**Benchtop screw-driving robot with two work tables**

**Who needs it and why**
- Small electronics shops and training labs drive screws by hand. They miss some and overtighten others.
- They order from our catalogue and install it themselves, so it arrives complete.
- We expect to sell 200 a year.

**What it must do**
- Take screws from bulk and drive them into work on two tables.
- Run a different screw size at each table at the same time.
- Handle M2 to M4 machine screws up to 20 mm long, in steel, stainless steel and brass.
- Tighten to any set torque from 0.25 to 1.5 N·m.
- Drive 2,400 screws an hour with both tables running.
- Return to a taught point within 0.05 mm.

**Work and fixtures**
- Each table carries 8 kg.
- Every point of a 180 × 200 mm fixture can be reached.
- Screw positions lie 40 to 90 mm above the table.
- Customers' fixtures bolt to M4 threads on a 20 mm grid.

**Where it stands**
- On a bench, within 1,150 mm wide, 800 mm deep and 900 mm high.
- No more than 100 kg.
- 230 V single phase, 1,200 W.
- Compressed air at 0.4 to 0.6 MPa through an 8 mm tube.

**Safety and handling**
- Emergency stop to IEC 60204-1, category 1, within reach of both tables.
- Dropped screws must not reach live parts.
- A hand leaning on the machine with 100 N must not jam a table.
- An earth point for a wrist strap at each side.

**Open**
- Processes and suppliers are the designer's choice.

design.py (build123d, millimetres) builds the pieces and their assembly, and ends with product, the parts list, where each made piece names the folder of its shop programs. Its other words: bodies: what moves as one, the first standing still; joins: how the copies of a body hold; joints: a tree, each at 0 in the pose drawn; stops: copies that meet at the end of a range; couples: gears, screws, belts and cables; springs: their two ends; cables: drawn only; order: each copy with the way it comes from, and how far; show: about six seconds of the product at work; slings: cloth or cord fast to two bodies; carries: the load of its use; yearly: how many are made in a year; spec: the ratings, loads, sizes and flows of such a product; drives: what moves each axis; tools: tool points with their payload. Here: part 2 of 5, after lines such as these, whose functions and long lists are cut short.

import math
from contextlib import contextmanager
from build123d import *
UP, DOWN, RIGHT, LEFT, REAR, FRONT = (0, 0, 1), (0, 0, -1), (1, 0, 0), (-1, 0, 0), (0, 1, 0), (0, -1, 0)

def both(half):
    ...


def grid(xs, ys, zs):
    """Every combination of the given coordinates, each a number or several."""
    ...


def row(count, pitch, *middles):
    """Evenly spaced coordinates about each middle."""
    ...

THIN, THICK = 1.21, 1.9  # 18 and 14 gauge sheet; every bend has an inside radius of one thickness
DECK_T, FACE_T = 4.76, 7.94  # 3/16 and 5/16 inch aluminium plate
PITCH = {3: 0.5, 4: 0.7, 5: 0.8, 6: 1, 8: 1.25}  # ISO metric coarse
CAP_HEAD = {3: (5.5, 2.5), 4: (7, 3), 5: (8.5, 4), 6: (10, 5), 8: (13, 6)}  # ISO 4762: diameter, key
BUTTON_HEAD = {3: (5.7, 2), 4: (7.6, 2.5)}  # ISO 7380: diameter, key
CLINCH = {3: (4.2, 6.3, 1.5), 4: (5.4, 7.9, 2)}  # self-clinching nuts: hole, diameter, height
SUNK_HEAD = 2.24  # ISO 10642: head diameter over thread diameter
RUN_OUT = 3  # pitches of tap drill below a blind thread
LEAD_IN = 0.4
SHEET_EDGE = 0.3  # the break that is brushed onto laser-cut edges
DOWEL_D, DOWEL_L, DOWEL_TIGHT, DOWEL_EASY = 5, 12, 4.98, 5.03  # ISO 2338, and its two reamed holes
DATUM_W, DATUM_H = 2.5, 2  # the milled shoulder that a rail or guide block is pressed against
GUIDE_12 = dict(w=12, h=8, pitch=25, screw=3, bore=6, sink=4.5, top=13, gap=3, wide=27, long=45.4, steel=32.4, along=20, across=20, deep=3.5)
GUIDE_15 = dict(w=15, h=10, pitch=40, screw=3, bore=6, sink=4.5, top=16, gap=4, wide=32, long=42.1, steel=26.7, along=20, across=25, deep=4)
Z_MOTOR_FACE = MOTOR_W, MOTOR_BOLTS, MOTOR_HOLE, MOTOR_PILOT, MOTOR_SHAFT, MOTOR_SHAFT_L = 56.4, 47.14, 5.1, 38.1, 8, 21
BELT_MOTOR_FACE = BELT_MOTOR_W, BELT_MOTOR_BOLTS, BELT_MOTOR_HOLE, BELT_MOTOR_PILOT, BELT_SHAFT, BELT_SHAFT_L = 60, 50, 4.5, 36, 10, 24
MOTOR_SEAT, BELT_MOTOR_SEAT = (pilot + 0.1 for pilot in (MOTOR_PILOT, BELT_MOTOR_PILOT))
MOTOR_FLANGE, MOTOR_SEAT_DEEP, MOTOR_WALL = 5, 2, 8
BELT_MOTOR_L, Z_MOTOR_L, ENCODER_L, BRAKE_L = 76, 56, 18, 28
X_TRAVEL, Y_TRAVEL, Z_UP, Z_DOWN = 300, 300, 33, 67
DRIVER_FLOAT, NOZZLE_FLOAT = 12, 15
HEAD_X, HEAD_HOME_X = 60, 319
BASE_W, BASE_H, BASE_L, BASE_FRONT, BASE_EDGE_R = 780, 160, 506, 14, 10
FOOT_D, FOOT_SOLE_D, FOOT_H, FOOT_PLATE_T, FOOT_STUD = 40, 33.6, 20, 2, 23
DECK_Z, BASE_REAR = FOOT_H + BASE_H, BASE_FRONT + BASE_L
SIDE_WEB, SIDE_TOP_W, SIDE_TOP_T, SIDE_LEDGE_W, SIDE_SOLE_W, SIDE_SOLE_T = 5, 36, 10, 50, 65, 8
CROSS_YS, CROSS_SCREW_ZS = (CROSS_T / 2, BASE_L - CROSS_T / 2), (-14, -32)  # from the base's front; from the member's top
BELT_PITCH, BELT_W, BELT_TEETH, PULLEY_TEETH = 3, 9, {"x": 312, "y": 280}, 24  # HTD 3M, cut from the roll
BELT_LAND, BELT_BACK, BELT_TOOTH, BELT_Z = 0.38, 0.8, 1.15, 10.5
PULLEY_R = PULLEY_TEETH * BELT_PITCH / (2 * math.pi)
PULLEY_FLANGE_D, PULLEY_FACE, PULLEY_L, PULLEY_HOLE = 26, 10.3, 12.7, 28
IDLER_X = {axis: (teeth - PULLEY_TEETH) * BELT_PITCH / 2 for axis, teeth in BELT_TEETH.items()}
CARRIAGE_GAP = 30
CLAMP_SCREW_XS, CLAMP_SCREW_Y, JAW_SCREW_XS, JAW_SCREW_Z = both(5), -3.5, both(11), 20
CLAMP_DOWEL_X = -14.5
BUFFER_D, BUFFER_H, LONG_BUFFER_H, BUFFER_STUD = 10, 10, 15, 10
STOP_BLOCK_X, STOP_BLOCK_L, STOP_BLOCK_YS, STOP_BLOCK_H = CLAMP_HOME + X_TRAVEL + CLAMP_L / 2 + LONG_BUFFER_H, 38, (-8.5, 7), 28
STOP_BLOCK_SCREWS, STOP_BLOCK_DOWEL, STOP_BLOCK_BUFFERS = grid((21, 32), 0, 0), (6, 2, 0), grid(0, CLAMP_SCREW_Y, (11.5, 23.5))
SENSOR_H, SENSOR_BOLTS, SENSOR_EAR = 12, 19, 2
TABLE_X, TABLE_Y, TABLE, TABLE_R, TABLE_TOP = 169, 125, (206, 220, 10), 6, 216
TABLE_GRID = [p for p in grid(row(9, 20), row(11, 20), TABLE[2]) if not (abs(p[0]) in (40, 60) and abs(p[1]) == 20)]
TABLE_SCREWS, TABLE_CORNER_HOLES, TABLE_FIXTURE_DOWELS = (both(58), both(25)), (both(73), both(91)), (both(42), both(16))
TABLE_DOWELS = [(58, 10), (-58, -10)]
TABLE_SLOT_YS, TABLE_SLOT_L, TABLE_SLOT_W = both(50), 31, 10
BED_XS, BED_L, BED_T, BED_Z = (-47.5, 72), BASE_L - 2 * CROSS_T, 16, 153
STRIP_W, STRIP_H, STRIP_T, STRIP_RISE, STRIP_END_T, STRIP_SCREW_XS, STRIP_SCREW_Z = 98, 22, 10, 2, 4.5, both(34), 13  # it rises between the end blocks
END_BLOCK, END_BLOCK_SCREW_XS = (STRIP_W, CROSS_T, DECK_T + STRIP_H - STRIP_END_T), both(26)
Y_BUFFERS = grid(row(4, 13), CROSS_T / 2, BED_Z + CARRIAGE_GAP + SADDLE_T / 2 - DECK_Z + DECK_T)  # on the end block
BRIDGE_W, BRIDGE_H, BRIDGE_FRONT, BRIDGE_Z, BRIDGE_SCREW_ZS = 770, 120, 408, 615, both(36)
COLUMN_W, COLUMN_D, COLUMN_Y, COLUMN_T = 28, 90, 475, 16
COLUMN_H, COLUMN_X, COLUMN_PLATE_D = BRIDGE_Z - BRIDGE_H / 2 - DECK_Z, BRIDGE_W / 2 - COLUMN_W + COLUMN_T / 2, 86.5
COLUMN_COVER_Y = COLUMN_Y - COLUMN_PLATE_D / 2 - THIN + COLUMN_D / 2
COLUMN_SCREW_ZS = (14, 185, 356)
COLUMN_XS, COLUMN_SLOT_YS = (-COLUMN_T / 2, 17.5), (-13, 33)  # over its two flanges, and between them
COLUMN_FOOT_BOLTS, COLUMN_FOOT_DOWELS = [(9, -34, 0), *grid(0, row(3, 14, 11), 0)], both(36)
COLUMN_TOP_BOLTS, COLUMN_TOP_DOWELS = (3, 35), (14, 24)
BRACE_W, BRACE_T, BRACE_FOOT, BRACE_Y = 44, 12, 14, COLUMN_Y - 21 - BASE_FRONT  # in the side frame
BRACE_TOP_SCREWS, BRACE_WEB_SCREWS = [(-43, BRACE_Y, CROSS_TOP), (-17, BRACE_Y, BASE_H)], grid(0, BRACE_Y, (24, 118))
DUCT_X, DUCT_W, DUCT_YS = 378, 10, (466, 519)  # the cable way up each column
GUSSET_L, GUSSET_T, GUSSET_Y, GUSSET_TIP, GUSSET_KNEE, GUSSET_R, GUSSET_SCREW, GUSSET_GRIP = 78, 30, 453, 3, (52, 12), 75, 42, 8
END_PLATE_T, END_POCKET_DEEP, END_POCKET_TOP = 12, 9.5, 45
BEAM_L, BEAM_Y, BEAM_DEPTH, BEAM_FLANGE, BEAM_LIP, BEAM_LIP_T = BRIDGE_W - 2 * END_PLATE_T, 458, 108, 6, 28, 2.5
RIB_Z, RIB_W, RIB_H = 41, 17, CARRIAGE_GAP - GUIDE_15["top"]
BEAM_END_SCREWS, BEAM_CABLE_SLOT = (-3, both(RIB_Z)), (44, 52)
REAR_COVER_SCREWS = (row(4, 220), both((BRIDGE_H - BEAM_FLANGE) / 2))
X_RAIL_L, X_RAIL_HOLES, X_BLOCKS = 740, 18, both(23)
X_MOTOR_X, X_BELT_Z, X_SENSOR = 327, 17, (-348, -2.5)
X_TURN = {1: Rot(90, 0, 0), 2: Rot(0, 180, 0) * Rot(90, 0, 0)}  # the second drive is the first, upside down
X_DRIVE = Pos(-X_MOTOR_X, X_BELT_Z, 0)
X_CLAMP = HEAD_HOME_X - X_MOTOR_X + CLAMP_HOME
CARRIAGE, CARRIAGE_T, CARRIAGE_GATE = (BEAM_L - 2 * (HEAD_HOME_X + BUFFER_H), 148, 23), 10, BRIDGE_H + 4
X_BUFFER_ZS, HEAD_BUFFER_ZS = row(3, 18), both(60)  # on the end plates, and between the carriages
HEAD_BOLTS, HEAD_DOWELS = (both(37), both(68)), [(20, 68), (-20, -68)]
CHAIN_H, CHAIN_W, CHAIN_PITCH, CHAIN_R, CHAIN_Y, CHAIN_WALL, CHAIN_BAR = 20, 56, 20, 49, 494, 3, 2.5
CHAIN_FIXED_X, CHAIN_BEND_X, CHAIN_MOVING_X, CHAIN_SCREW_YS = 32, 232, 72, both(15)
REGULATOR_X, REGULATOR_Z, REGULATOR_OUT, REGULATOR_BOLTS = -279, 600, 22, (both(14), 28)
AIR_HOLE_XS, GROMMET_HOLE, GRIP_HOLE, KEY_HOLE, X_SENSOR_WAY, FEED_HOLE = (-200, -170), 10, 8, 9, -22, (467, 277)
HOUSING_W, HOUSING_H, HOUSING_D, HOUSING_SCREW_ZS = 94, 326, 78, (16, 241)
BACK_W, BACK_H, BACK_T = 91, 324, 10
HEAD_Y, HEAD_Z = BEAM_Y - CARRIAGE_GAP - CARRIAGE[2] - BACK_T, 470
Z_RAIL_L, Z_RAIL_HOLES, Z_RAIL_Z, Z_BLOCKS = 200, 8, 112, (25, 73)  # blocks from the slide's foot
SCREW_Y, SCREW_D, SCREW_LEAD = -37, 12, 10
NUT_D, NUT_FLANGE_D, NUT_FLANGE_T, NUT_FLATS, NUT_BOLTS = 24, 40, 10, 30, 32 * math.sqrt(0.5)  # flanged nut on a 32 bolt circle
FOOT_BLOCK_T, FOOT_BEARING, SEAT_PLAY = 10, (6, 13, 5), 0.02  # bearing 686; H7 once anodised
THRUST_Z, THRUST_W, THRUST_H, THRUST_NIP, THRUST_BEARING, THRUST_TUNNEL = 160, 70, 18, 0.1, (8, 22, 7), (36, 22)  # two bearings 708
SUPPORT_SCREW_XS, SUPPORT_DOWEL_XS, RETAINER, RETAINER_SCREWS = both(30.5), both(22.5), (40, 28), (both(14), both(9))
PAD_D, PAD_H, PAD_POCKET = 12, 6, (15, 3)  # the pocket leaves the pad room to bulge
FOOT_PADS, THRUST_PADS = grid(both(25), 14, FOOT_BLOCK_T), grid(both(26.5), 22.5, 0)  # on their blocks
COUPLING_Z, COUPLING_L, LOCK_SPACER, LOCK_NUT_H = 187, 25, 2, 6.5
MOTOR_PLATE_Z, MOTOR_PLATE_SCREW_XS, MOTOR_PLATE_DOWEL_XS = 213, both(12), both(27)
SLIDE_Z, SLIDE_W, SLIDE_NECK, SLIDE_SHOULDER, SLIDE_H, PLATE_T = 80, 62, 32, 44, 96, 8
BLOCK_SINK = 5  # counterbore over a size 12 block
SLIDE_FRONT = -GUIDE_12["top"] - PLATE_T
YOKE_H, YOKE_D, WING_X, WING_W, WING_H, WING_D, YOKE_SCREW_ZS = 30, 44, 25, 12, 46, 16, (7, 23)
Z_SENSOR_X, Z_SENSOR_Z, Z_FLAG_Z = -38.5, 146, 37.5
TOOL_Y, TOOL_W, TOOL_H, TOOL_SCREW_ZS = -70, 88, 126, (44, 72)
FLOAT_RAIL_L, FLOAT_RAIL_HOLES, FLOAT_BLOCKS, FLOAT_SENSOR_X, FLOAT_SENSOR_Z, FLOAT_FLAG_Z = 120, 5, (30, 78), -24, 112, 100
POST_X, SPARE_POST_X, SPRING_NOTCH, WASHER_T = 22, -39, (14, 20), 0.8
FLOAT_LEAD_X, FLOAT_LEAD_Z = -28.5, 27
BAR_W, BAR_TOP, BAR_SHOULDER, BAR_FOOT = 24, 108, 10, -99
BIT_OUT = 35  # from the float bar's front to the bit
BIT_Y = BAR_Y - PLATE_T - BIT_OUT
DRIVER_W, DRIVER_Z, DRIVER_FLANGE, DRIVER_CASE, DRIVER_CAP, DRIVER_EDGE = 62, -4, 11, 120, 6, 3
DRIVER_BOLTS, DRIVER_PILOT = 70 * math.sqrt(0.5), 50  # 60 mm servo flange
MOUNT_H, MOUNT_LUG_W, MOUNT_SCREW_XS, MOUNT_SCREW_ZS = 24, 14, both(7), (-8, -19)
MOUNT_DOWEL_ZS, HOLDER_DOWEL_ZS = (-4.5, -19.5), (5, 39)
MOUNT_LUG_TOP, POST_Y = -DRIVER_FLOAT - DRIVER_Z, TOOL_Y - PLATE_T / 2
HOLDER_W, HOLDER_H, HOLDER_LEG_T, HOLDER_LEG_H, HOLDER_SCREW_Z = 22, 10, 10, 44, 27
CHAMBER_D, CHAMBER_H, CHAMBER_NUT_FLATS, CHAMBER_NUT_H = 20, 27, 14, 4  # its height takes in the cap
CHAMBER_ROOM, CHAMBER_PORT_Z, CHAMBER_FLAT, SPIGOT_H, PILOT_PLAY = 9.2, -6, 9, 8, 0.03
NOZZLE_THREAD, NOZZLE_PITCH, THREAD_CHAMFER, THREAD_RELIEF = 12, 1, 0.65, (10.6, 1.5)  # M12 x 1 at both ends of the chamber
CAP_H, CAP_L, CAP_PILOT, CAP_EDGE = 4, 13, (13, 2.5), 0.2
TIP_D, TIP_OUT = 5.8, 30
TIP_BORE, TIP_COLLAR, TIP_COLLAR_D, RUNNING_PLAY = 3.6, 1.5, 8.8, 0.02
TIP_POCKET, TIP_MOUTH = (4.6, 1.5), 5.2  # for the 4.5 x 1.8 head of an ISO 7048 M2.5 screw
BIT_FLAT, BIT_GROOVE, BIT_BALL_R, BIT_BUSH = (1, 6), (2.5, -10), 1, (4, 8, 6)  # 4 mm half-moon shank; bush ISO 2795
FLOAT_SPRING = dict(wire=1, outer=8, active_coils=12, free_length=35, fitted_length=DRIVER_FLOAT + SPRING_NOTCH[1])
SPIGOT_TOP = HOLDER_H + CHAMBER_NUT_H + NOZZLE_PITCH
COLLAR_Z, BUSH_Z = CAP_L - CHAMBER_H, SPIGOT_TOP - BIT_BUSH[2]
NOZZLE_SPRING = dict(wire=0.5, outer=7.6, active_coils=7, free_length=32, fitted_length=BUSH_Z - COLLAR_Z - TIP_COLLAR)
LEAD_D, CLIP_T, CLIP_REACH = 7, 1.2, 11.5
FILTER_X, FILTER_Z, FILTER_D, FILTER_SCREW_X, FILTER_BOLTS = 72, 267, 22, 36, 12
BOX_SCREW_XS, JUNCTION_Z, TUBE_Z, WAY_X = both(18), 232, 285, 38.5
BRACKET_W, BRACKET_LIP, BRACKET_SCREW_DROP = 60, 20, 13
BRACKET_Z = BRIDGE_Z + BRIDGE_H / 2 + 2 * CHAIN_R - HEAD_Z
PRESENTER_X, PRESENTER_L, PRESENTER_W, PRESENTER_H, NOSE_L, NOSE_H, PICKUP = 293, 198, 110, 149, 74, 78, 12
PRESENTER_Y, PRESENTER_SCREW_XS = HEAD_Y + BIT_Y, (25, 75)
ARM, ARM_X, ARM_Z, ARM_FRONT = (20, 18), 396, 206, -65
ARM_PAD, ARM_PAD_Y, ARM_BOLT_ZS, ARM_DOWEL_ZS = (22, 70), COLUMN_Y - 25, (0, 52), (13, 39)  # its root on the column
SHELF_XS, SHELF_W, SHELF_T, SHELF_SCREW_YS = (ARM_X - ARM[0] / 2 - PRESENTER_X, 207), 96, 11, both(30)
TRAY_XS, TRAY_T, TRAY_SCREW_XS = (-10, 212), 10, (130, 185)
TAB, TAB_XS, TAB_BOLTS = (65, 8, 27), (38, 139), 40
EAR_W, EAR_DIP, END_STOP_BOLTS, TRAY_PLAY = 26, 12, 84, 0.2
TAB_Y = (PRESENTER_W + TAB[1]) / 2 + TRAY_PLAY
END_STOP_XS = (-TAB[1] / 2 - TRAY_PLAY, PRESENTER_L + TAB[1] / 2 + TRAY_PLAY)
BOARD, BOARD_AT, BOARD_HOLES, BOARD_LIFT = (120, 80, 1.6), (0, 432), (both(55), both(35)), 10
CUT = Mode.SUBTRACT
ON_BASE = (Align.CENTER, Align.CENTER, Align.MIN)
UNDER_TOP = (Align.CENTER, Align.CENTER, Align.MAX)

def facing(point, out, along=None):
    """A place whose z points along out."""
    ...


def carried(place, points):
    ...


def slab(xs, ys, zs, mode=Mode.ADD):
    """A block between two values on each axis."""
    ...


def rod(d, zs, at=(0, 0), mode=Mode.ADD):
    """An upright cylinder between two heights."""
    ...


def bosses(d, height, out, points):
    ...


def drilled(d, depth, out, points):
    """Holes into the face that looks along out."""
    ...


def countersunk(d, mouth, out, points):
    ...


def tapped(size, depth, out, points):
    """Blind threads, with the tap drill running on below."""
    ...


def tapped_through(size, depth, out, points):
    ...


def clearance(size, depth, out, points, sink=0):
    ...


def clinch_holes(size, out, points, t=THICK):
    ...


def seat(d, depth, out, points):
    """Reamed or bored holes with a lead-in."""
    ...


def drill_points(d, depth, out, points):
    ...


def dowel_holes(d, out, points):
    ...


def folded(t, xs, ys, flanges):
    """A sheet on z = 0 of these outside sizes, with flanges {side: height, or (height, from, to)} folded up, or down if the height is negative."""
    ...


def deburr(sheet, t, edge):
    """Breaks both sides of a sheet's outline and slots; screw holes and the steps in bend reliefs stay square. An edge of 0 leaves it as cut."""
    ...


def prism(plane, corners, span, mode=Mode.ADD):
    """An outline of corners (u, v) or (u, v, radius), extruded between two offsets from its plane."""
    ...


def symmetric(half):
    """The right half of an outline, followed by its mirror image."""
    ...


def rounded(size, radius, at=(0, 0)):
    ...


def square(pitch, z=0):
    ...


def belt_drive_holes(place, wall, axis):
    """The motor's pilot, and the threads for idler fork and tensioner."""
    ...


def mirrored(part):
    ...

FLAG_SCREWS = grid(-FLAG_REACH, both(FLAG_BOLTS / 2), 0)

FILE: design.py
def make_table():
    """A fixture plate with M4 threads on a 20 grid, and two clamping slots in its outer edge."""
    thick = TABLE[2]
    with BuildPart() as table:
        with BuildSketch():
            RectangleRounded(*TABLE[:2], TABLE_R)
            with Locations(*[(TABLE[0] / 2, y) for y in TABLE_SLOT_YS]):
                SlotOverall(2 * TABLE_SLOT_L, TABLE_SLOT_W, mode=CUT)
        extrude(amount=thick)
        tapped_through(4, thick, UP, TABLE_GRID)
        clearance(5, thick, UP, grid(*TABLE_SCREWS, thick), 5.5)
        tapped_through(8, thick, UP, grid(*TABLE_CORNER_HOLES, thick))
        seat(DOWEL_EASY, thick, UP, grid(*TABLE_FIXTURE_DOWELS, thick))
        dowel_holes(DOWEL_EASY, DOWN, [(x, y, 0) for x, y in TABLE_DOWELS])
    return table.part


def make_y_end_block():
    """It carries the cover strip and the saddle's buffers.."""
    _, thick, height = END_BLOCK
    with BuildPart() as block:
        Box(*END_BLOCK, align=ON_BASE)
        clearance(4, height, UP, grid(END_BLOCK_SCREW_XS, 0, height), 4.5)
        tapped(4, 9, UP, [(0, 0, height)])
        tapped_through(4, thick, REAR, grid(STRIP_SCREW_XS, thick / 2, DECK_T + STRIP_SCREW_Z) + Y_BUFFERS)
    return block.part


def make_y_cover_strip():
    """A flat bar that bears a leaning hand; its ends step onto the end blocks."""
    with BuildPart() as strip:
        slab(both(STRIP_W / 2), (0, BASE_L), (-STRIP_END_T, 0))
        slab(both(STRIP_W / 2), row(2, BED_L - 1, BASE_L / 2), (STRIP_RISE - STRIP_T, STRIP_RISE))
        clearance(4, STRIP_END_T, UP, grid(0, CROSS_YS, 0))
    return strip.part


def make_y_strip_cap():
    with BuildPart() as cap:
        prism(Plane.XY, rounded((STRIP_W, STRIP_H - 1), 1, (0, (STRIP_H + 1) / 2)), (0, THIN))
        clearance(4, THIN, DOWN, grid(STRIP_SCREW_XS, STRIP_SCREW_Z, 0))
    return cap.part


# ================================================================ columns and bridge
def make_right_column():
    """A channel that fills its cover; the cables rise between its flanges, and the front one carries the shelf arm."""
    inner, outer = COLUMN_XS
    arm = Pos(outer, ARM_PAD_Y - COLUMN_Y, ARM_Z - DECK_Z)
    with BuildPart() as column:
        slab(COLUMN_XS, both(COLUMN_PLATE_D / 2), (0, COLUMN_H))
        slab((inner + COLUMN_T, outer), COLUMN_SLOT_YS, (0, COLUMN_H), CUT)
        for out, z, bolts, dowels in ((DOWN, 0, COLUMN_FOOT_BOLTS, COLUMN_FOOT_DOWELS), (UP, COLUMN_H, grid(0, COLUMN_TOP_BOLTS, COLUMN_H), COLUMN_TOP_DOWELS)):
            tapped(8, 17.5, out, bolts)
            dowel_holes(DOWEL_TIGHT, out, grid(0, dowels, z))
        tapped(4, 8, FRONT, grid(0, -COLUMN_PLATE_D / 2, COLUMN_SCREW_ZS))
        tapped(8, 18.5, RIGHT, carried(arm, grid(0, 0, ARM_BOLT_ZS)))
        dowel_holes(DOWEL_TIGHT, RIGHT, carried(arm, grid(0, 0, ARM_DOWEL_ZS)))
        tapped(4, 9.5, LEFT, grid(inner, [GUSSET_Y - COLUMN_Y + y for y in GUSSET_SCREW_YS], COLUMN_H - GUSSET_SCREW))
    return column.part


def make_left_column():
    return mirrored(make_right_column())


def make_column_brace():
    top, inner = BASE_H - SIDE_TOP_T, -SIDE_WEB - BRACE_W
    with BuildPart() as brace:
        prism(Plane.XZ, [(-SIDE_WEB, BRACE_FOOT, 2), (-SIDE_WEB, top, 2), (inner, top), (inner, BRACE_FOOT, 2)], both(BRACE_T / 2))
        tapped(5, 16, UP, [(x, 0, top) for x, _, _ in BRACE_TOP_SCREWS])
        tapped(5, 13, RIGHT, [(-SIDE_WEB, 0, z) for _, _, z in BRACE_WEB_SCREWS])
    return brace.part


def make_right_column_cover(edge=SHEET_EDGE):
    """It wraps the column's outer side and leaves the cable duct; x runs forward and y up."""
    with BuildPart() as cover:
        folded(THIN, both(COLUMN_D / 2), (0.3, COLUMN_H - 0.3), {LEFT: COLUMN_W, RIGHT: COLUMN_W})
        clearance(4, THIN, RIGHT, grid(COLUMN_D / 2, COLUMN_SCREW_ZS, COLUMN_W - COLUMN_T / 2))
        prism(Plane.XY, rounded([v + 2 for v in ARM_PAD], 1, (COLUMN_COVER_Y - ARM_PAD_Y, ARM_Z - DECK_Z + (ARM_PAD[1] - ARM[1]) / 2)), (0, THIN), CUT)
        drilled(GRIP_HOLE, THIN, DOWN, [(COLUMN_COVER_Y - FEED_HOLE[0], FEED_HOLE[1] - DECK_Z, 0)])
        deburr(cover, THIN, edge)
    return cover.part


def make_left_column_cover(edge=SHEET_EDGE):
    return mirrored(make_right_column_cover(edge))


GUSSET_SCREW_YS = both(BEAM_Y + MOTOR_WALL / 2 - GUSSET_Y)


def make_gusset():
    """The origin is the corner between column and beam; each side of the machine uses one of the two upper holes."""
    far, near = GUSSET_KNEE
    with BuildPart() as gusset:
        with BuildSketch(Plane.XZ):
            with BuildLine():
                Polyline((near, -far), (GUSSET_TIP, -GUSSET_L), (0, -GUSSET_L), (0, 0), (GUSSET_L, 0), (GUSSET_L, -GUSSET_TIP), (far, -near))
                RadiusArc((near, -far), (far, -near), GUSSET_R)
            make_face()
        extrude(amount=GUSSET_T / 2, both=True)
        clearance(4, GUSSET_L, RIGHT, grid(GUSSET_L, GUSSET_SCREW_YS, -GUSSET_SCREW), GUSSET_L - GUSSET_GRIP)
        clearance(4, GUSSET_L, DOWN, grid(GUSSET_SCREW, GUSSET_SCREW_YS, -GUSSET_L), GUSSET_L - GUSSET_GRIP)
    return gusset.part


def beam_section(stock=0):
    """Corners (y, z): a channel open to the rear, with two shouldered rail ribs and two lips in front."""
    top, datum, rib_in, rib_h = BRIDGE_H / 2, RIB_Z + GUIDE_15["w"] / 2, RIB_Z - RIB_W / 2, RIB_H + stock
    half = [(MOTOR_WALL, top - BEAM_FLANGE, 1), (BEAM_DEPTH, top - BEAM_FLANGE), (BEAM_DEPTH, top), (-BEAM_LIP, top, 0.5), (-BEAM_LIP, top - BEAM_LIP_T, 0.5), (0, top - BEAM_LIP_T, 3),
            (0, datum + DATUM_W, 3), (-RIB_H - DATUM_H, datum + DATUM_W), (-RIB_H - DATUM_H, datum - stock), (-rib_h, datum - stock), (-rib_h, rib_in), (0, rib_in, 1)]
    return [*half, *[(c[0], -c[1], *c[2:]) for c in reversed(half)]]


def make_bridge_beam():
    """An extrusion with milled rail seats."""
    top, column_y = BRIDGE_H / 2, COLUMN_Y - BEAM_Y
    bolt_ys = [column_y + y for y in COLUMN_TOP_BOLTS]
    with BuildPart() as beam:
        prism(Plane.YZ, beam_section(), both(BEAM_L / 2))
        tapped(3, 8, FRONT, grid(row(X_RAIL_HOLES, GUIDE_15["pitch"]), -RIB_H, both(RIB_Z)))
        for turn in X_TURN.values():
            belt_drive_holes(turn * X_DRIVE, MOTOR_WALL, "x")
            block = turn * X_DRIVE * Pos(STOP_BLOCK_X, 0, 0)
            tapped_through(5, MOTOR_WALL, FRONT, carried(block, STOP_BLOCK_SCREWS))
            seat(DOWEL_TIGHT, MOTOR_WALL, FRONT, carried(block, [STOP_BLOCK_DOWEL]))
            tapped(4, 8.5, REAR, carried(turn * X_DRIVE, square(BELT_MOTOR_BOLTS, -MOTOR_WALL)))
            tapped_through(3, MOTOR_WALL, FRONT, carried(turn, grid(row(2, SENSOR_BOLTS, X_SENSOR[0]), X_SENSOR[1], 0)))
            drilled(7, MOTOR_WALL, FRONT, carried(turn, [(X_SENSOR[0], X_SENSOR_WAY, 0)]))
        for out in (LEFT, RIGHT):
            tapped(5, 11, out, grid(out[0] * BEAM_L / 2, *BEAM_END_SCREWS))
        clearance(8, BEAM_FLANGE, DOWN, grid(both(COLUMN_X), bolt_ys, -top))
        seat(DOWEL_EASY, BEAM_FLANGE, DOWN, grid(both(COLUMN_X), [column_y + y for y in COLUMN_TOP_DOWELS], -top))
        tapped(4, 9.5, DOWN, grid(both(COLUMN_X - COLUMN_T / 2 - GUSSET_SCREW), MOTOR_WALL / 2, -top))
        drilled(KEY_HOLE, BEAM_FLANGE, UP, grid(both(COLUMN_X), bolt_ys, top))
        prism(Plane.XY, rounded(BEAM_CABLE_SLOT, 5, (0, CHAIN_Y - BEAM_Y)), (top - BEAM_FLANGE, top), CUT)
        tapped_through(4, BEAM_FLANGE, UP, grid(both(CHAIN_FIXED_X), [CHAIN_Y - BEAM_Y + y for y in CHAIN_SCREW_YS], top))
        tapped(3, 8, REAR, grid(REAR_COVER_SCREWS[0], BEAM_DEPTH, REAR_COVER_SCREWS[1]))
    return beam.part


X_BUFFERS = grid(0, -CARRIAGE_GAP - CARRIAGE_T / 2, X_BUFFER_ZS)


def make_right_end_plate():
    """It closes the bridge and carries the front cover and the outer buffers; its pocket leads the cables in from the column."""
    front, top = BRIDGE_FRONT + FACE_T - BEAM_Y, BRIDGE_H / 2
    near, far = (y - BEAM_Y for y in DUCT_YS)
    with BuildPart() as plate:
        slab((0, END_PLATE_T), (front, BEAM_DEPTH), both(top))
        prism(Plane.YZ, [(near, -top), (far, -top), (far, END_POCKET_TOP, 7), (near, END_POCKET_TOP, 7)], (0, END_POCKET_DEEP), CUT)
        clearance(5, END_PLATE_T, RIGHT, grid(END_PLATE_T, *BEAM_END_SCREWS), 5.5)
        tapped(4, 9.5, FRONT, grid(END_PLATE_T / 2, front, BRIDGE_SCREW_ZS))
        tapped_through(4, END_PLATE_T, LEFT, X_BUFFERS)
    return plate.part


def make_left_end_plate():
    return mirrored(make_right_end_plate())


BRIDGE_COVER_SCREWS = grid(both((BRIDGE_W - END_PLATE_T) / 2), BRIDGE_SCREW_ZS, 0)


def make_bridge_front_cover(edge=SHEET_EDGE):
    """It slides out sideways through both carriages."""
    with BuildPart() as cover:
        prism(Plane.XY, rounded((BRIDGE_W, BRIDGE_H), 1), (0, FACE_T))
        clearance(4, FACE_T, DOWN, BRIDGE_COVER_SCREWS)
        deburr(cover, FACE_T, edge)
    return cover.part


def make_bridge_rear_cover(edge=SHEET_EDGE):
    """It carries the air regulator.."""
    level = REGULATOR_Z - BRIDGE_Z
    with BuildPart() as cover:
        with BuildSketch(Plane.XZ):
            RectangleRounded(BRIDGE_W, BRIDGE_H, 1.5)
            with Locations(*[(x, 0) for x in row(4, 10, *both(X_MOTOR_X + 15))]):  # motor vents
                SlotOverall(80, 4, rotation=90, mode=CUT)
        extrude(amount=-THICK)
        clearance(3, THICK, FRONT, grid(REAR_COVER_SCREWS[0], 0, REAR_COVER_SCREWS[1]))
        clinch_holes(4, FRONT, grid([REGULATOR_X + x for x in REGULATOR_BOLTS[0]], 0, level + REGULATOR_BOLTS[1]))
        drilled(GROMMET_HOLE, THICK, FRONT, grid(AIR_HOLE_XS, 0, level))
        deburr(cover, THICK, edge)
    return cover.part


CARRIAGE_SCREWS = grid(row(2, GUIDE_15["along"], *X_BLOCKS), row(2, GUIDE_15["across"], *both(RIB_Z)), CARRIAGE_T)
HEAD_BUFFERS = grid(CARRIAGE[0] / 2, HEAD_BUFFER_ZS, CARRIAGE_T / 2)
X_FLAG = facing((HEAD_HOME_X + X_SENSOR[0], X_SENSOR[1], 0), DOWN, FRONT)


def make_x_carriage():
    """Its two pads reach round the front cover."""
    width, _, depth = CARRIAGE
    with BuildPart() as carriage:
        Box(*CARRIAGE, align=ON_BASE)
        slab(both(width / 2), both(CARRIAGE_GATE / 2), (CARRIAGE_T, depth), CUT)
        clearance(3, CARRIAGE_T, UP, CARRIAGE_SCREWS, 5)
        clearance(4, CARRIAGE_T, UP, grid([X_CLAMP + x for x in CLAMP_SCREW_XS], X_BELT_Z + CLAMP_SCREW_Y, CARRIAGE_T), 4.5)
        seat(DOWEL_EASY, CARRIAGE_T, DOWN, [(X_CLAMP + CLAMP_DOWEL_X, X_BELT_Z + CLAMP_SCREW_Y, 0)])
        tapped_through(3, CARRIAGE_T, DOWN, carried(X_FLAG, FLAG_SCREWS))
        tapped(5, 13, UP, grid(*HEAD_BOLTS, depth))
        tapped(4, BUFFER_STUD + 1, RIGHT, HEAD_BUFFERS)
        dowel_holes(DOWEL_TIGHT, UP, [(x, y, depth) for x, y in HEAD_DOWELS])
    return carriage.part


# ================================================================ head
CARRIAGE_Z = BRIDGE_Z - HEAD_Z
HEAD_SCREWS = grid(HEAD_BOLTS[0], 0, [CARRIAGE_Z + z for z in HEAD_BOLTS[1]])
SUPPORT_SCREWS = {"foot": grid(SUPPORT_SCREW_XS, BACK_T, FOOT_BLOCK_T / 2), "thrust": grid(SUPPORT_SCREW_XS, BACK_T, THRUST_Z + THRUST_H / 2),
                  "motor": grid(MOTOR_PLATE_SCREW_XS, BACK_T, MOTOR_PLATE_Z + MOTOR_WALL / 2)}
SUPPORT_DOWELS = grid(SUPPORT_DOWEL_XS, 0, (FOOT_BLOCK_T / 2, THRUST_Z + THRUST_H / 2)) + grid(MOTOR_PLATE_DOWEL_XS, 0, MOTOR_PLATE_Z + MOTOR_WALL / 2)


def make_z_back_plate():
    """The rail's shoulder and the dowels of the ball screw's three supports are cut in one set-up.."""
    with BuildPart() as plate:
        slab(both(BACK_W / 2), (0, BACK_T), (0, BACK_H))
        slab((GUIDE_12["w"] / 2, GUIDE_12["w"] / 2 + DATUM_W), (-DATUM_H, 0), row(2, Z_RAIL_L, Z_RAIL_Z))
        seat(DOWEL_TIGHT, BACK_T, FRONT, SUPPORT_DOWELS)
        tapped_through(3, BACK_T, FRONT, grid(0, 0, row(Z_RAIL_HOLES, GUIDE_12["pitch"], Z_RAIL_Z)) + grid(Z_SENSOR_X, 0, row(2, SENSOR_BOLTS, Z_SENSOR_Z)))
        clearance(5, BACK_T, FRONT, HEAD_SCREWS, 5.5)
        seat(DOWEL_EASY, BACK_T, REAR, [(x, BACK_T, CARRIAGE_Z + z) for x, z in HEAD_DOWELS])
        clearance(4, BACK_T, REAR, sum(SUPPORT_SCREWS.values(), []), 4.5)
        tapped_through(3, BACK_T, FRONT, grid(BOX_SCREW_XS, 0, (JUNCTION_Z, FILTER_Z)) + grid(both(FILTER_SCREW_X), 0, row(2, FILTER_BOLTS, FILTER_Z)))
        tapped_through(4, BACK_T, FRONT, grid(BOX_SCREW_XS, 0, BRACKET_Z - BRACKET_SCREW_DROP))
        drilled(9, BACK_T, FRONT, grid(both(WAY_X), 0, TUBE_Z) + [(-WAY_X, 0, JUNCTION_Z)])  # vacuum tube and sensor leads
        prism(Plane.XZ, rounded((58, 12), 5, (0, BRACKET_Z + CHAIN_H / 2)), (-BACK_T, 0), CUT)  # motor and encoder cables
        for out in (LEFT, RIGHT):
            tapped(4, 8, out, grid(out[0] * BACK_W / 2, BACK_T / 2, HOUSING_SCREW_ZS))
    return plate.part


def make_z_foot_block():
    """The floating end of the ball screw."""
    half = BACK_W / 2 - 0.25
    with BuildPart() as block:
        prism(Plane.XY, symmetric([(WING_X - WING_W / 2 - 2, -29, 2), (WING_X - WING_W / 2 - 2, -9, 6.5), (half, -9, 2), (half, -SCREW_Y)]), (0, FOOT_BLOCK_T))
        seat(FOOT_BEARING[1] + SEAT_PLAY, FOOT_BEARING[2] + 1, UP, [(0, 0, FOOT_BLOCK_T)])
        drilled(10.5, FOOT_BLOCK_T, DOWN, [(0, 0, 0)])
        drilled(*PAD_POCKET, UP, FOOT_PADS)
        tapped(4, 8, REAR, grid(SUPPORT_SCREW_XS, -SCREW_Y, FOOT_BLOCK_T / 2))
        dowel_holes(DOWEL_EASY, REAR, grid(SUPPORT_DOWEL_XS, -SCREW_Y, FOOT_BLOCK_T / 2))
    return block.part


def make_z_thrust_block():
    """It bridges the slide."""
    tunnel_x, tunnel_y = THRUST_TUNNEL[0] / 2, -SCREW_Y - THRUST_TUNNEL[1]
    with BuildPart() as block:
        prism(Plane.XY, symmetric([(THRUST_W / 2, -18, 6), (THRUST_W / 2, -SCREW_Y), (tunnel_x, -SCREW_Y), (tunnel_x, tunnel_y, 3.5)]), (0, THRUST_H))
        seat(THRUST_BEARING[1] + SEAT_PLAY, 2 * THRUST_BEARING[2] - THRUST_NIP, UP, [(0, 0, THRUST_H)])
        drilled(18, THRUST_H, DOWN, [(0, 0, 0)])
        drilled(*PAD_POCKET, DOWN, THRUST_PADS)
        tapped(3, 7.5, UP, grid(*RETAINER_SCREWS, THRUST_H))
        screws = grid(SUPPORT_SCREW_XS, -SCREW_Y, THRUST_H / 2)
        tapped(4, 8, REAR, screws)
        drill_points(4 - PITCH[4], 8 + RUN_OUT * PITCH[4], REAR, screws)
        dowel_holes(DOWEL_EASY, REAR, grid(SUPPORT_DOWEL_XS, -SCREW_Y, THRUST_H / 2))
    return block.part


def make_bearing_retainer():
    with BuildPart() as retainer:
        with BuildSketch():
            RectangleRounded(*RETAINER, 3)
            Circle(9, mode=CUT)
        extrude(amount=THICK)
        clearance(3, THICK, DOWN, grid(*RETAINER_SCREWS, 0))
    return retainer.part


def make_z_motor_plate():
    """A NEMA 23 face.."""
    with BuildPart() as plate:
        prism(Plane.XY, symmetric([(SLIDE_W / 2, -29, 3), (SLIDE_W / 2, -SCREW_Y)]), (0, MOTOR_WALL))
        seat(MOTOR_SEAT, MOTOR_WALL, UP, [(0, 0, MOTOR_WALL)])
        tapped_through(4, MOTOR_WALL, DOWN, square(MOTOR_BOLTS))
        tapped(4, 8, REAR, grid(MOTOR_PLATE_SCREW_XS, -SCREW_Y, MOTOR_WALL / 2))
        dowel_holes(DOWEL_EASY, REAR, grid(MOTOR_PLATE_DOWEL_XS, -SCREW_Y, MOTOR_WALL / 2))
    return plate.part


def block_screws(middles):
    """Where the screws into two size 12 blocks enter an upright plate."""
    return grid(both(GUIDE_12["across"] / 2), -PLATE_T, row(2, GUIDE_12["along"], *middles))


Z_FLAG = facing((Z_SENSOR_X, -PLATE_T - THIN, Z_FLAG_Z), REAR, LEFT)
FLOAT_FLAG = facing((FLOAT_SENSOR_X, -PLATE_T - THIN, FLOAT_FLAG_Z), REAR, LEFT)


def make_z_slide():
    with BuildPart() as slide:
        prism(Plane.XZ, symmetric([(SLIDE_W / 2, 0), (SLIDE_W / 2, SLIDE_SHOULDER), (SLIDE_NECK / 2, SLIDE_SHOULDER, 3.5), (SLIDE_NECK / 2, SLIDE_H, 2)]), (0, PLATE_T))
        slab((GUIDE_12["wide"] / 2, SLIDE_NECK / 2), (0, DATUM_H), (5, SLIDE_H - 4))
        clearance(3, PLATE_T, FRONT, block_screws(Z_BLOCKS), BLOCK_SINK)
        seat(DOWEL_TIGHT, PLATE_T, FRONT, grid(both(WING_X), -PLATE_T, YOKE_H / 2))
        tapped_through(4, PLATE_T, REAR, grid(both(WING_X), 0, YOKE_SCREW_ZS))
        tapped_through(3, PLATE_T + THIN, FRONT, carried(Z_FLAG, FLAG_SCREWS))
    return slide.part


def make_z_yoke():
    """It houses the ball nut."""
    axis, front = SCREW_Y - SLIDE_FRONT, TOOL_Y - SLIDE_FRONT
    with BuildPart() as yoke:
        prism(Plane.YZ, [(0, 0), (0, YOKE_H), (-YOKE_D, YOKE_H), (-YOKE_D, -1), (front, -1), (front, -WING_H), (front + WING_D, -WING_H), (front + WING_D, 0)], both(SLIDE_W / 2))
        slab(both(WING_X - WING_W / 2), (front, 0), (-WING_H, 0), CUT)
        seat(NUT_D + 0.02, YOKE_H, UP, [(0, axis, YOKE_H)])
        tapped(4, 8, UP, carried(Pos(0, axis, 0), square(NUT_BOLTS, YOKE_H)))
        clearance(4, YOKE_D, FRONT, grid(both(WING_X), -YOKE_D, YOKE_SCREW_ZS), 5.5)
        dowel_holes(DOWEL_EASY, REAR, grid(both(WING_X), 0, YOKE_H / 2))
        tapped(4, 8, FRONT, grid(both(WING_X), front, [z - SLIDE_Z for z in TOOL_SCREW_ZS]))
    return yoke.part


def make_z_housing(edge=SHEET_EDGE):
    """Drawn on its face, y up; the slots for the yoke's wings lie behind the tool plate."""
    with BuildPart() as housing:
        folded(THIN, both(HOUSING_W / 2), (0, HOUSING_H), {LEFT: HOUSING_D, RIGHT: HOUSING_D, REAR: HOUSING_D})
        slab(both(HOUSING_W / 2 - THIN - 0.5), (HOUSING_H - THIN, HOUSING_H), (4 * THIN, HOUSING_D))  # the top closes up to the sides
        for x in both(HOUSING_W / 2 - THIN / 2):
            slab((x - THIN / 2, x + THIN / 2), (0, HOUSING_H), (4 * THIN, HOUSING_D))
        for x in both(WING_X):
            prism(Plane.XY, rounded((WING_W + 2, 2 * (SLIDE_Z + Z_UP + 3)), 2, (x, 0)), (0, THIN), CUT)
        for out in (LEFT, RIGHT):
            clearance(4, THIN, out, grid(out[0] * HOUSING_W / 2, HOUSING_SCREW_ZS, HOUSING_D - BACK_T / 2))
        deburr(housing, THIN, edge)
    return housing.part

def make_tool_plate():
    with BuildPart() as plate:
        prism(Plane.XZ, rounded((TOOL_W, TOOL_H), 1, (0, TOOL_H / 2)), (0, PLATE_T))
        prism(Plane.XZ, rounded((SPRING_NOTCH[0], 2 * SPRING_NOTCH[1]), 2.5, (POST_X, 0)), (0, PLATE_T), CUT)
        clearance(4, PLATE_T, FRONT, grid(both(WING_X), -PLATE_T, TOOL_SCREW_ZS), 4.5)
        tapped_through(3, PLATE_T, REAR, grid(0, 0, row(FLOAT_RAIL_HOLES, GUIDE_12["pitch"], TOOL_H / 2)) + grid(FLOAT_SENSOR_X, 0, row(2, SENSOR_BOLTS, FLOAT_SENSOR_Z)))
        drilled(5.5, PLATE_T, REAR, [(FLOAT_LEAD_X, 0, FLOAT_LEAD_Z)])
        tapped(4, 14.5, DOWN, [(POST_X, -PLATE_T / 2, SPRING_NOTCH[1]), (SPARE_POST_X, -PLATE_T / 2, 0)])
    return plate.part


MOUNT_SCREWS = grid(MOUNT_SCREW_XS, 0, [DRIVER_Z + z for z in MOUNT_SCREW_ZS])
BAR_DOWELS = grid(0, -PLATE_T, [DRIVER_Z + z for z in MOUNT_DOWEL_ZS] + [BAR_FOOT + z for z in HOLDER_DOWEL_ZS])


def make_float_bar():
    """It rides on the float rail; four dowels in one line put driver and nozzle on one axis."""
    with BuildPart() as bar:
        prism(Plane.XZ, symmetric([(BAR_W / 2, BAR_FOOT), (BAR_W / 2, BAR_SHOULDER - 4, 8), (SLIDE_NECK / 2, BAR_SHOULDER, 2), (SLIDE_NECK / 2, BAR_TOP, 2)]), (0, PLATE_T))
        clearance(3, PLATE_T, FRONT, block_screws(FLOAT_BLOCKS), BLOCK_SINK)
        clearance(4, PLATE_T, REAR, MOUNT_SCREWS)
        tapped_through(4, PLATE_T, REAR, grid(MOUNT_SCREW_XS, 0, BAR_FOOT + HOLDER_SCREW_Z))
        seat(DOWEL_TIGHT, PLATE_T, FRONT, BAR_DOWELS)
        tapped_through(3, PLATE_T + THIN, FRONT, carried(FLOAT_FLAG, FLAG_SCREWS))
    return bar.part


def make_driver_mount():
    """A 60 mm servo face; the lug behind takes the float spring."""
    half, lug_x, lug_y = DRIVER_W / 2, DRIVER_W / 2 - MOUNT_LUG_W, TOOL_Y - BIT_Y + 0.5
    with BuildPart() as mount:
        prism(Plane.XY, [(half, -half, DRIVER_EDGE), (half, lug_y, 1), (lug_x, lug_y, 1), (lug_x, BIT_OUT, 4.9), (-half, BIT_OUT, DRIVER_EDGE), (-half, -half, DRIVER_EDGE)], (-MOUNT_H, 0))
        slab(both(half), (BIT_OUT, lug_y), (MOUNT_LUG_TOP, 0), CUT)
        seat(DRIVER_PILOT + 0.05, 3.5, UP, [(0, 0, 0)])
        drilled(26, MOUNT_H, UP, [(0, 0, 0)])
        clearance(5, MOUNT_H, DOWN, square(DRIVER_BOLTS, -MOUNT_H), 6)
        clearance(5, MOUNT_H, DOWN, [(POST_X, POST_Y - BIT_Y, -MOUNT_H)])
        tapped(4, 9.5, REAR, grid(MOUNT_SCREW_XS, BIT_OUT, MOUNT_SCREW_ZS))
        dowel_holes(DOWEL_EASY, REAR, grid(0, BIT_OUT, MOUNT_DOWEL_ZS))
    return mount.part


HOLDER_SCREWS = grid(MOUNT_SCREW_XS, BIT_OUT - HOLDER_LEG_T, HOLDER_SCREW_Z)


def make_nozzle_holder():
    """An angle, whose leg is dowelled and screwed to the front of the float bar."""
    with BuildPart() as holder:
        rod(HOLDER_W, (0, HOLDER_H))
        slab(both(HOLDER_W / 2), (0, BIT_OUT), (0, HOLDER_H))
        slab(both(HOLDER_W / 2), (BIT_OUT - HOLDER_LEG_T, BIT_OUT), (0, HOLDER_LEG_H))
        seat(NOZZLE_THREAD, HOLDER_H, DOWN, [(0, 0, 0)])
        clearance(4, HOLDER_LEG_T, FRONT, HOLDER_SCREWS)
        dowel_holes(DOWEL_EASY, REAR, grid(0, BIT_OUT, HOLDER_DOWEL_ZS))
    return holder.part


CHAMBER_FOOT, CHAMBER_STOP_Z = CAP_H - CHAMBER_H, COLLAR_Z + TIP_COLLAR + NOZZLE_FLOAT
CHAMBER_SEAT_L, CHAMBER_THREAD_L = CAP_PILOT[1] + 0.5, CAP_L - CAP_H + 1.5 * NOZZLE_PITCH
CHAMBER_CORE = (NOZZLE_THREAD - NOZZLE_PITCH, CHAMBER_THREAD_L + RUN_OUT * NOZZLE_PITCH)


def threaded_end(shoulder, top):
    """A relief and a chamfered M12 x 1 thread above a shoulder."""
    rod(THREAD_RELIEF[0], (shoulder, top))
    rod(NOZZLE_THREAD, (shoulder + THREAD_RELIEF[1], top - THREAD_CHAMFER))
    with Locations((0, 0, top)):
        Cone(NOZZLE_THREAD / 2, NOZZLE_THREAD / 2 - THREAD_CHAMFER, THREAD_CHAMFER, align=UNDER_TOP)


def make_vacuum_chamber():
    """The origin is on the shoulder that meets the holder. The bush in its top guides the bit and seals by its close fit; the vacuum port looks to the rear."""
    mouth = [(0, 0, CHAMBER_FOOT)]
    with BuildPart() as chamber:
        rod(CHAMBER_D, (CHAMBER_FOOT, 0))
        rod(NOZZLE_THREAD - PILOT_PLAY, (0, SPIGOT_H))
        threaded_end(SPIGOT_H, SPIGOT_TOP)
        seat(BIT_BUSH[1], SPIGOT_TOP - CHAMBER_FOOT, UP, [(0, 0, SPIGOT_TOP)])
        drilled(CHAMBER_ROOM, CHAMBER_STOP_Z - CHAMBER_FOOT, DOWN, mouth)  # its end stops the tip's collar
        drilled(*CHAMBER_CORE, DOWN, mouth)
        drilled(NOZZLE_THREAD, CHAMBER_THREAD_L, DOWN, mouth)
        seat(CAP_PILOT[0], CHAMBER_SEAT_L, DOWN, mouth)
        slab(both(CHAMBER_D), (CHAMBER_FLAT, CHAMBER_D), (2 * CHAMBER_PORT_Z, 0), CUT)
        tapped_through(5, CHAMBER_FLAT, REAR, [(0, CHAMBER_FLAT, CHAMBER_PORT_Z)])
    return chamber.part


def make_nozzle_cap():
    """The tip's bronze guide. Its finely knurled rim is turned by hand: tip and spring then drop out, and the bit can follow.."""
    with BuildPart() as cap:
        rod(CHAMBER_D, (0, CAP_H))
        chamfer(cap.edges().sort_by(Axis.Z)[0], LEAD_IN)
        rod(CAP_PILOT[0] - PILOT_PLAY, (0, CAP_H + CAP_PILOT[1]))
        threaded_end(CAP_H + CAP_PILOT[1], CAP_L)
        rod(TIP_D, (0, CAP_L), mode=CUT)
        for out, z in ((DOWN, 0), (UP, CAP_L)):
            countersunk(TIP_D, TIP_D + 2 * CAP_EDGE, out, [(0, 0, z)])
    return cap.part


def make_nozzle_tip():
    """The origin is under its collar. The pocket sleeves the screw's head, suction squares it on the flat shoulder, and the bit's point stands 0.5 in its recess.

    Tip, cap and bit are changed together for other screws, from M2 to M4.
    """
    length = TIP_OUT + CAP_L
    with BuildPart() as tip:
        rod(TIP_D - RUNNING_PLAY, (-length, 0))
        rod(TIP_COLLAR_D, (0, TIP_COLLAR))
        rod(TIP_BORE, (-length, TIP_COLLAR), mode=CUT)
        drilled(*TIP_POCKET, DOWN, [(0, 0, -length)])
        countersunk(TIP_POCKET[0], TIP_MOUTH, DOWN, [(0, 0, -length)])
    return tip.part


def ring(bore, outside, height):
    with BuildPart() as tube:
        rod(outside, (0, height))
        rod(bore, (0, height), mode=CUT)
    return tube.part


def coil(spring):
    return ring(spring["outer"] - 2 * spring["wire"], spring["outer"], spring["fitted_length"])


def make_float_spring():
    return coil(FLOAT_SPRING)


def make_nozzle_spring():
    return coil(NOZZLE_SPRING)


BRACKET_CHAIN_Y = CHAIN_Y - HEAD_Y - BACK_T
BRACKET_NUT_YS = [BRACKET_CHAIN_Y + y for y in CHAIN_SCREW_YS]


def make_chain_bracket():
    """Drawn on its back, with the flange that meets the head at y = 0.."""
    with BuildPart() as bracket:
        folded(THICK, both(BRACKET_W / 2), (0, BRACKET_CHAIN_Y + CHAIN_W / 2), {FRONT: BRACKET_LIP})
        clearance(4, THICK, FRONT, grid(BOX_SCREW_XS, 0, BRACKET_SCREW_DROP))
        clinch_holes(4, DOWN, grid(both(CHAIN_MOVING_X - HEAD_X), BRACKET_NUT_YS, 0))
    return bracket.part


# ================================================================ presenter shelves
ARM_ROOT_X = COLUMN_X + COLUMN_XS[1] - ARM_X


def make_right_shelf_arm():
    """The tall pad at its root reaches through the column's cover, and is dowelled and bolted flat on the column."""
    (width, height), root = ARM, ARM_PAD_Y - PRESENTER_Y
    (near, far), low, top = row(2, ARM_PAD[0], root), -height / 2, ARM_PAD[1] - height / 2
    with BuildPart() as arm:
        prism(Plane.YZ, [(ARM_FRONT, low), (far, low), (far, top), (near, top), (near, -low, 10), (ARM_FRONT, -low)], both(width / 2))
        slab((ARM_ROOT_X, 0), (near, far), (low, top))
        clearance(8, width / 2 - ARM_ROOT_X, RIGHT, grid(width / 2, root, ARM_BOLT_ZS))
        dowel_holes(DOWEL_EASY, LEFT, grid(ARM_ROOT_X, root, ARM_DOWEL_ZS))
        tapped_through(6, height, UP, grid(0, SHELF_SCREW_YS, height / 2))
    return arm.part


def make_left_shelf_arm():
    return mirrored(make_right_shelf_arm())


def make_shelf_plate():
    with BuildPart() as plate:
        slab(SHELF_XS, both(SHELF_W / 2), (0, SHELF_T))
        clearance(6, SHELF_T, UP, grid(ARM_X - PRESENTER_X, SHELF_SCREW_YS, SHELF_T), 6.5)
        tapped_through(5, SHELF_T, UP, grid(TRAY_SCREW_XS, SHELF_SCREW_YS, SHELF_T))
    return plate.part


def make_presenter_tray():
    with BuildPart() as tray:
        slab(TRAY_XS, both(TAB_Y + TAB[1] / 2 + 1), (-TRAY_T, 0))
        fillet(tray.edges().filter_by(Axis.Z), 2)
        clearance(5, TRAY_T, UP, grid(TRAY_SCREW_XS, SHELF_SCREW_YS, 0), 5.5)
        clearance(4, TRAY_T, DOWN, grid(row(2, TAB_BOLTS, *TAB_XS), both(TAB_Y), -TRAY_T) + grid(END_STOP_XS, both(END_STOP_BOLTS / 2), -TRAY_T) + grid(PRESENTER_SCREW_XS, 0, -TRAY_T), 4.5)
    return tray.part


def make_tray_tab():
    length, thick, height = TAB
    with BuildPart() as tab:
        prism(Plane.XZ, symmetric([(length / 2, 0), (length / 2, height, 4)]), both(thick / 2))
        tapped(4, 8, DOWN, grid(both(TAB_BOLTS / 2), 0, 0))
    return tab.part


def make_tray_end_stop():
    _, thick, height = TAB
    half = PRESENTER_W / 2
    with BuildPart() as stop:
        prism(Plane.YZ, symmetric([(half, 0), (half, height, 4), (half - EAR_W, height, 4), (half - EAR_W, height - EAR_DIP, 6.5)]), both(thick / 2))
        tapped(4, 8, DOWN, grid(0, both(END_STOP_BOLTS / 2), 0))
    return stop.part


# ================================================================ bought: fasteners and bearings
def hexagon(flats, zs, mode=Mode.ADD):
    with BuildSketch(Plane.XY.offset(zs[0])) as outline:
        RegularPolygon(flats / 2, 6, major_radius=False)
    extrude(outline.sketch, zs[1] - zs[0], mode=mode)


def make_cap_screw(size, length):
    head, key = CAP_HEAD[size]
    with BuildPart() as screw:
        rod(head, (0, size))
        chamfer(screw.edges().sort_by(Axis.Z)[-1], size / 10)
        rod(size, (-length, 0))
        hexagon(key, (0.45 * size, size), CUT)
    return screw.part


def make_button_screw(size, length):
    head, key = BUTTON_HEAD[size]
    height = 0.55 * size
    with BuildPart() as screw:
        with BuildSketch(Plane.XZ):
            with BuildLine():
                rim = Polyline((0.65 * key, height), (0, height), (0, -length), (size / 2, -length), (size / 2, 0), (head / 2, 0), (head / 2, 0.3))
                RadiusArc(rim @ 0, rim @ 1, 0.6 * head)
            make_face()
        revolve()
        hexagon(key, (0.2 * size, height), CUT)
    return screw.part


def make_sunk_screw(size, length):
    with BuildPart() as screw:
        Cone(size / 2, SUNK_HEAD * size / 2, (SUNK_HEAD - 1) * size / 2, align=UNDER_TOP)
        rod(size, (-length, 0))
        hexagon(0.6 * size, (-0.4 * size, 0), CUT)
    return screw.part


def make_hex_screw(size, length):
    with BuildPart() as screw:
        hexagon(1.75 * size, (0, 0.7 * size))
        rod(size, (-length, 0))
    return screw.part


def make_set_screw(size, length):
    with BuildPart() as screw:
        rod(size, (-length, 0))
        hexagon(size / 2, (-length / 2, 0), CUT)
    return screw.part


def make_nut(size, flats, height):
    with BuildPart() as nut:
        hexagon(flats, (0, height))
        rod(size, (0, height), mode=CUT)
    return nut.part


def make_dowel(length, d=DOWEL_D):
    with BuildPart() as pin:
        rod(d, (0, length))
        chamfer(pin.edges().filter_by(GeomType.CIRCLE), 0.6)
    return pin.part


def make_inner_ring(bore, outside, width):
    return ring(bore, bore + 0.32 * (outside - bore), width)


def make_outer_ring(bore, outside, width):
    return ring(bore + 0.32 * (outside - bore) + 0.1, outside, width)


def make_bit_bush():
    """ISO 2795, r7 outside; once pressed in, it runs 0.02 clear of the bit's shank."""
    bore, outside, length = BIT_BUSH
    return ring(bore + RUNNING_PLAY, outside + 0.025, length)


def make_end_buffer(height=BUFFER_H):
    with BuildPart() as buffer:
        rod(BUFFER_D, (0, height))
        fillet(buffer.edges().sort_by(Axis.Z)[-1], 1)
        rod(4, (-BUFFER_STUD, 0))
    return buffer.part


def make_foot_stud():
    with BuildPart() as stud:
        rod(8, (0, FOOT_STUD))
        chamfer(stud.edges().group_by(Axis.Z)[-1], 0.8)
        rod(FOOT_D - 2, (-FOOT_PLATE_T, 0))
    return stud.part


def make_foot():
    """The rubber, bonded round the stud's plate."""
    with BuildPart() as foot:
        Cone(FOOT_SOLE_D / 2, FOOT_D / 2, FOOT_H, align=UNDER_TOP)
        fillet(foot.edges().group_by(Axis.Z)[0], 2.4)
        rod(FOOT_D - 2, (-FOOT_PLATE_T, 0), mode=CUT)
    return foot.part


def make_clinch_nut(size):
    hole, d, height = CLINCH[size]
    with BuildPart() as nut:
        rod(d, (0, height))
        rod(hole, (-0.9, 0))
        rod(size, (-0.9, height), mode=CUT)
    return nut.part


def make_lock_nut():
    """Its set screw presses a copper slug onto the thread."""
    with BuildPart() as nut:
        rod(17, (0, LOCK_NUT_H))
        slab(both(7), both(7), (0, LOCK_NUT_H), Mode.INTERSECT)
        rod(8, (0, LOCK_NUT_H), mode=CUT)
        drilled(1.7, 1.5, FRONT, [(0, -7, LOCK_NUT_H / 2)])
    return nut.part


def make_rubber_pad():
    with BuildPart() as pad:
        rod(PAD_D, (-PAD_H, 0))
    return pad.part


def make_air_grommet():
    with BuildPart() as grommet:
        rod(GROMMET_HOLE, (0, THICK))
        rod(GROMMET_HOLE + 4, (-2, 0))
        rod(GROMMET_HOLE + 4, (THICK, THICK + 2))
        rod(7, (-2, THICK + 2), mode=CUT)
    return grommet.part


def make_cord_grip():
    with BuildPart() as grip:
        rod(GRIP_HOLE + 2, (0, 4))
        rod(GRIP_HOLE - 0.1, (-THIN - 0.1, 0))
        with Locations((0, 0, -THIN - 0.1)):
            Cone(GRIP_HOLE / 2 - 0.4, GRIP_HOLE / 2 + 0.4, 2.5, align=UNDER_TOP)  # snap barb
        rod(3.8, both(4), mode=CUT)
        countersunk(3.8, 6.8, DOWN, [(0, 0, -THIN - 2.6)])
    return grip.part


def make_lead_clip():
    """A P-clip; the origin is under its screw, and the lead runs along y."""
    r = LEAD_D / 2 + CLIP_T
    with BuildPart() as clip:
        slab((-5, CLIP_REACH), both(5), (0, 2 * CLIP_T))
        bosses(2 * r, 10, REAR, [(CLIP_REACH, -5, r)])
        drilled(LEAD_D, 10, FRONT, [(CLIP_REACH, -5, r)])
        clearance(4, 2 * CLIP_T, DOWN, [(0, 0, 0)])
    return clip.part


def make_standoff():
    with BuildPart() as standoff:
        hexagon(5.5, (0, BOARD_LIFT))
        rod(3, (-5, 0))
        rod(3, (BOARD_LIFT - 6, BOARD_LIFT), mode=CUT)
    return standoff.part


# ================================================================ bought: guides and drives
def rail_section(guide, play=0):
    w, h = guide["w"] / 2 + play, guide["h"]
    waist = w - guide["w"] / 10
    return symmetric([(w, -play), (w, 0.45 * h), (waist, 0.58 * h), (waist, 0.68 * h), (w, 0.8 * h), (w, 0.95 * h + play), (w - 0.05 * h, h + play)])


def make_rail(guide, length, holes):
    places = grid(row(holes, guide["pitch"]), 0, guide["h"])
    with BuildPart() as rail:
        prism(Plane.YZ, rail_section(guide), both(length / 2))
        drilled(guide["screw"] + 0.5, guide["h"], UP, places)
        drilled(guide["bore"], guide["sink"], UP, places)
    return rail.part


def block_holes(guide):
    return grid(both(guide["along"] / 2), both(guide["across"] / 2), guide["top"])


def make_guide_block(guide):
    with BuildPart() as block:
        slab(both(guide["steel"] / 2), both(guide["wide"] / 2), (guide["gap"], guide["top"]))
        slab(both(guide["long"] / 2), both(guide["wide"] / 2 - 0.5), (guide["gap"], guide["top"] - 0.6))  # end caps with wipers
        prism(Plane.YZ, rail_section(guide, 0.1), both(guide["long"]), CUT)
        drilled(guide["screw"], guide["deep"], UP, block_holes(guide))
    return block.part


def make_stepper(face, length, brake=0):
    """Flange, stator, an optional brake, and the encoder cap with its socket toward +y."""
    width, bolts, hole, pilot, shaft, _ = face
    half, corner, end = width / 2, bolts / 2 - 4.8, -length - brake - ENCODER_L
    with BuildPart() as motor:
        prism(Plane.XY, rounded((width, width), 4), (-MOTOR_FLANGE, 0))
        prism(Plane.XY, symmetric([(corner, -half), (corner, -corner, 4), (half, -corner), (half, corner), (corner, corner, 4), (corner, half)]), (-length, -MOTOR_FLANGE))
        if brake:
            rod(55, (-length - brake, -length))
        rod(50, (end, -length))
        slab(both(18), (0, half), (end + 2, end + 16))
        rod(pilot, (0, 1.6))
        drilled(hole, MOTOR_FLANGE, UP, square(bolts))
        rod(shaft + 0.1, (end + 4, 1.6), mode=CUT)
        rod(36, (14 - length, -10), mode=CUT)
    return motor.part


def make_stepper_rotor(face, length, brake=0):
    *_, shaft, reach = face
    with BuildPart() as rotor:
        rod(shaft, (5 - length - brake - ENCODER_L, reach))
        chamfer(rotor.edges().sort_by(Axis.Z)[-1], LEAD_IN)
        rod(35.6, (14.1 - length, -10.1))
        slab(both(4), (shaft / 2 - 0.5, shaft), (6, reach), CUT)
    return rotor.part


PULLEY_HUB_D, PULLEY_HUB_L = 18, 7.5
PULLEY_GRUB_Z, PULLEY_MIDDLE = PULLEY_HUB_L / 2, PULLEY_HUB_L + PULLEY_L / 2


def make_pulley():
    """The origin is the end of its hub; one of the two set screws bears on the flat of the motor's shaft."""
    tip = PULLEY_R - BELT_LAND
    with BuildSketch() as groove:
        Polygon((0.3, 1), (-1.28, 0.92), (-1.28, -0.92), (0.3, -1), align=None)
        fillet(groove.vertices().sort_by(Axis.X)[:2], 0.88)
    with BuildPart() as pulley:
        with BuildSketch(Plane.XY.offset(PULLEY_MIDDLE)):
            Circle(tip)
            with PolarLocations(tip, PULLEY_TEETH):
                add(groove.sketch, mode=CUT)
        extrude(amount=PULLEY_FACE / 2, both=True)
        for way in (-1, 1):
            rod(PULLEY_FLANGE_D, (PULLEY_MIDDLE + way * PULLEY_FACE / 2, PULLEY_MIDDLE + way * PULLEY_L / 2))
        rod(PULLEY_HUB_D, (0, PULLEY_HUB_L))
        rod(BELT_SHAFT, (0, PULLEY_HUB_L + PULLEY_L), mode=CUT)
        for out in (RIGHT, REAR):
            drilled(4.06, PULLEY_HUB_D / 2, out, [(out[0] * PULLEY_HUB_D / 2, out[1] * PULLEY_HUB_D / 2, PULLEY_GRUB_Z)])
    return pulley.part


def belt_point(span, s, out):
    """The point that lies s along the loop from below the motor's pulley, and out beyond the pitch line."""
    half_loop, r = span + PULLEY_TEETH * BELT_PITCH / 2, PULLEY_R + out
    second, s = divmod(s % (2 * half_loop), half_loop)
    angle = max(s - span, 0) / PULLEY_R
    x, y = min(s, span) + r * math.sin(angle), -r * math.cos(angle)
    return (span - x, -y) if second else (x, y)


def make_belt(axis):
    tooth = [(-0.95, -BELT_LAND), (-0.5, -BELT_LAND - BELT_TOOTH), (0.5, -BELT_LAND - BELT_TOOTH), (0.95, -BELT_LAND)]
    with BuildPart() as belt:
        with BuildSketch(Plane.XY.offset(-BELT_W / 2)):
            with Locations((IDLER_X[axis] / 2, 0)):
                SlotCenterToCenter(IDLER_X[axis], 2 * (PULLEY_R + BELT_BACK))
            Polygon(*[belt_point(IDLER_X[axis], k * BELT_PITCH + s, out) for k in range(BELT_TEETH[axis]) for s, out in tooth], align=None, mode=CUT)
        extrude(amount=BELT_W)
    return belt.part


THRUST_TOP = THRUST_Z + THRUST_H + THRUST_NIP
THRUST_SEAT = THRUST_TOP - 2 * THRUST_BEARING[2]
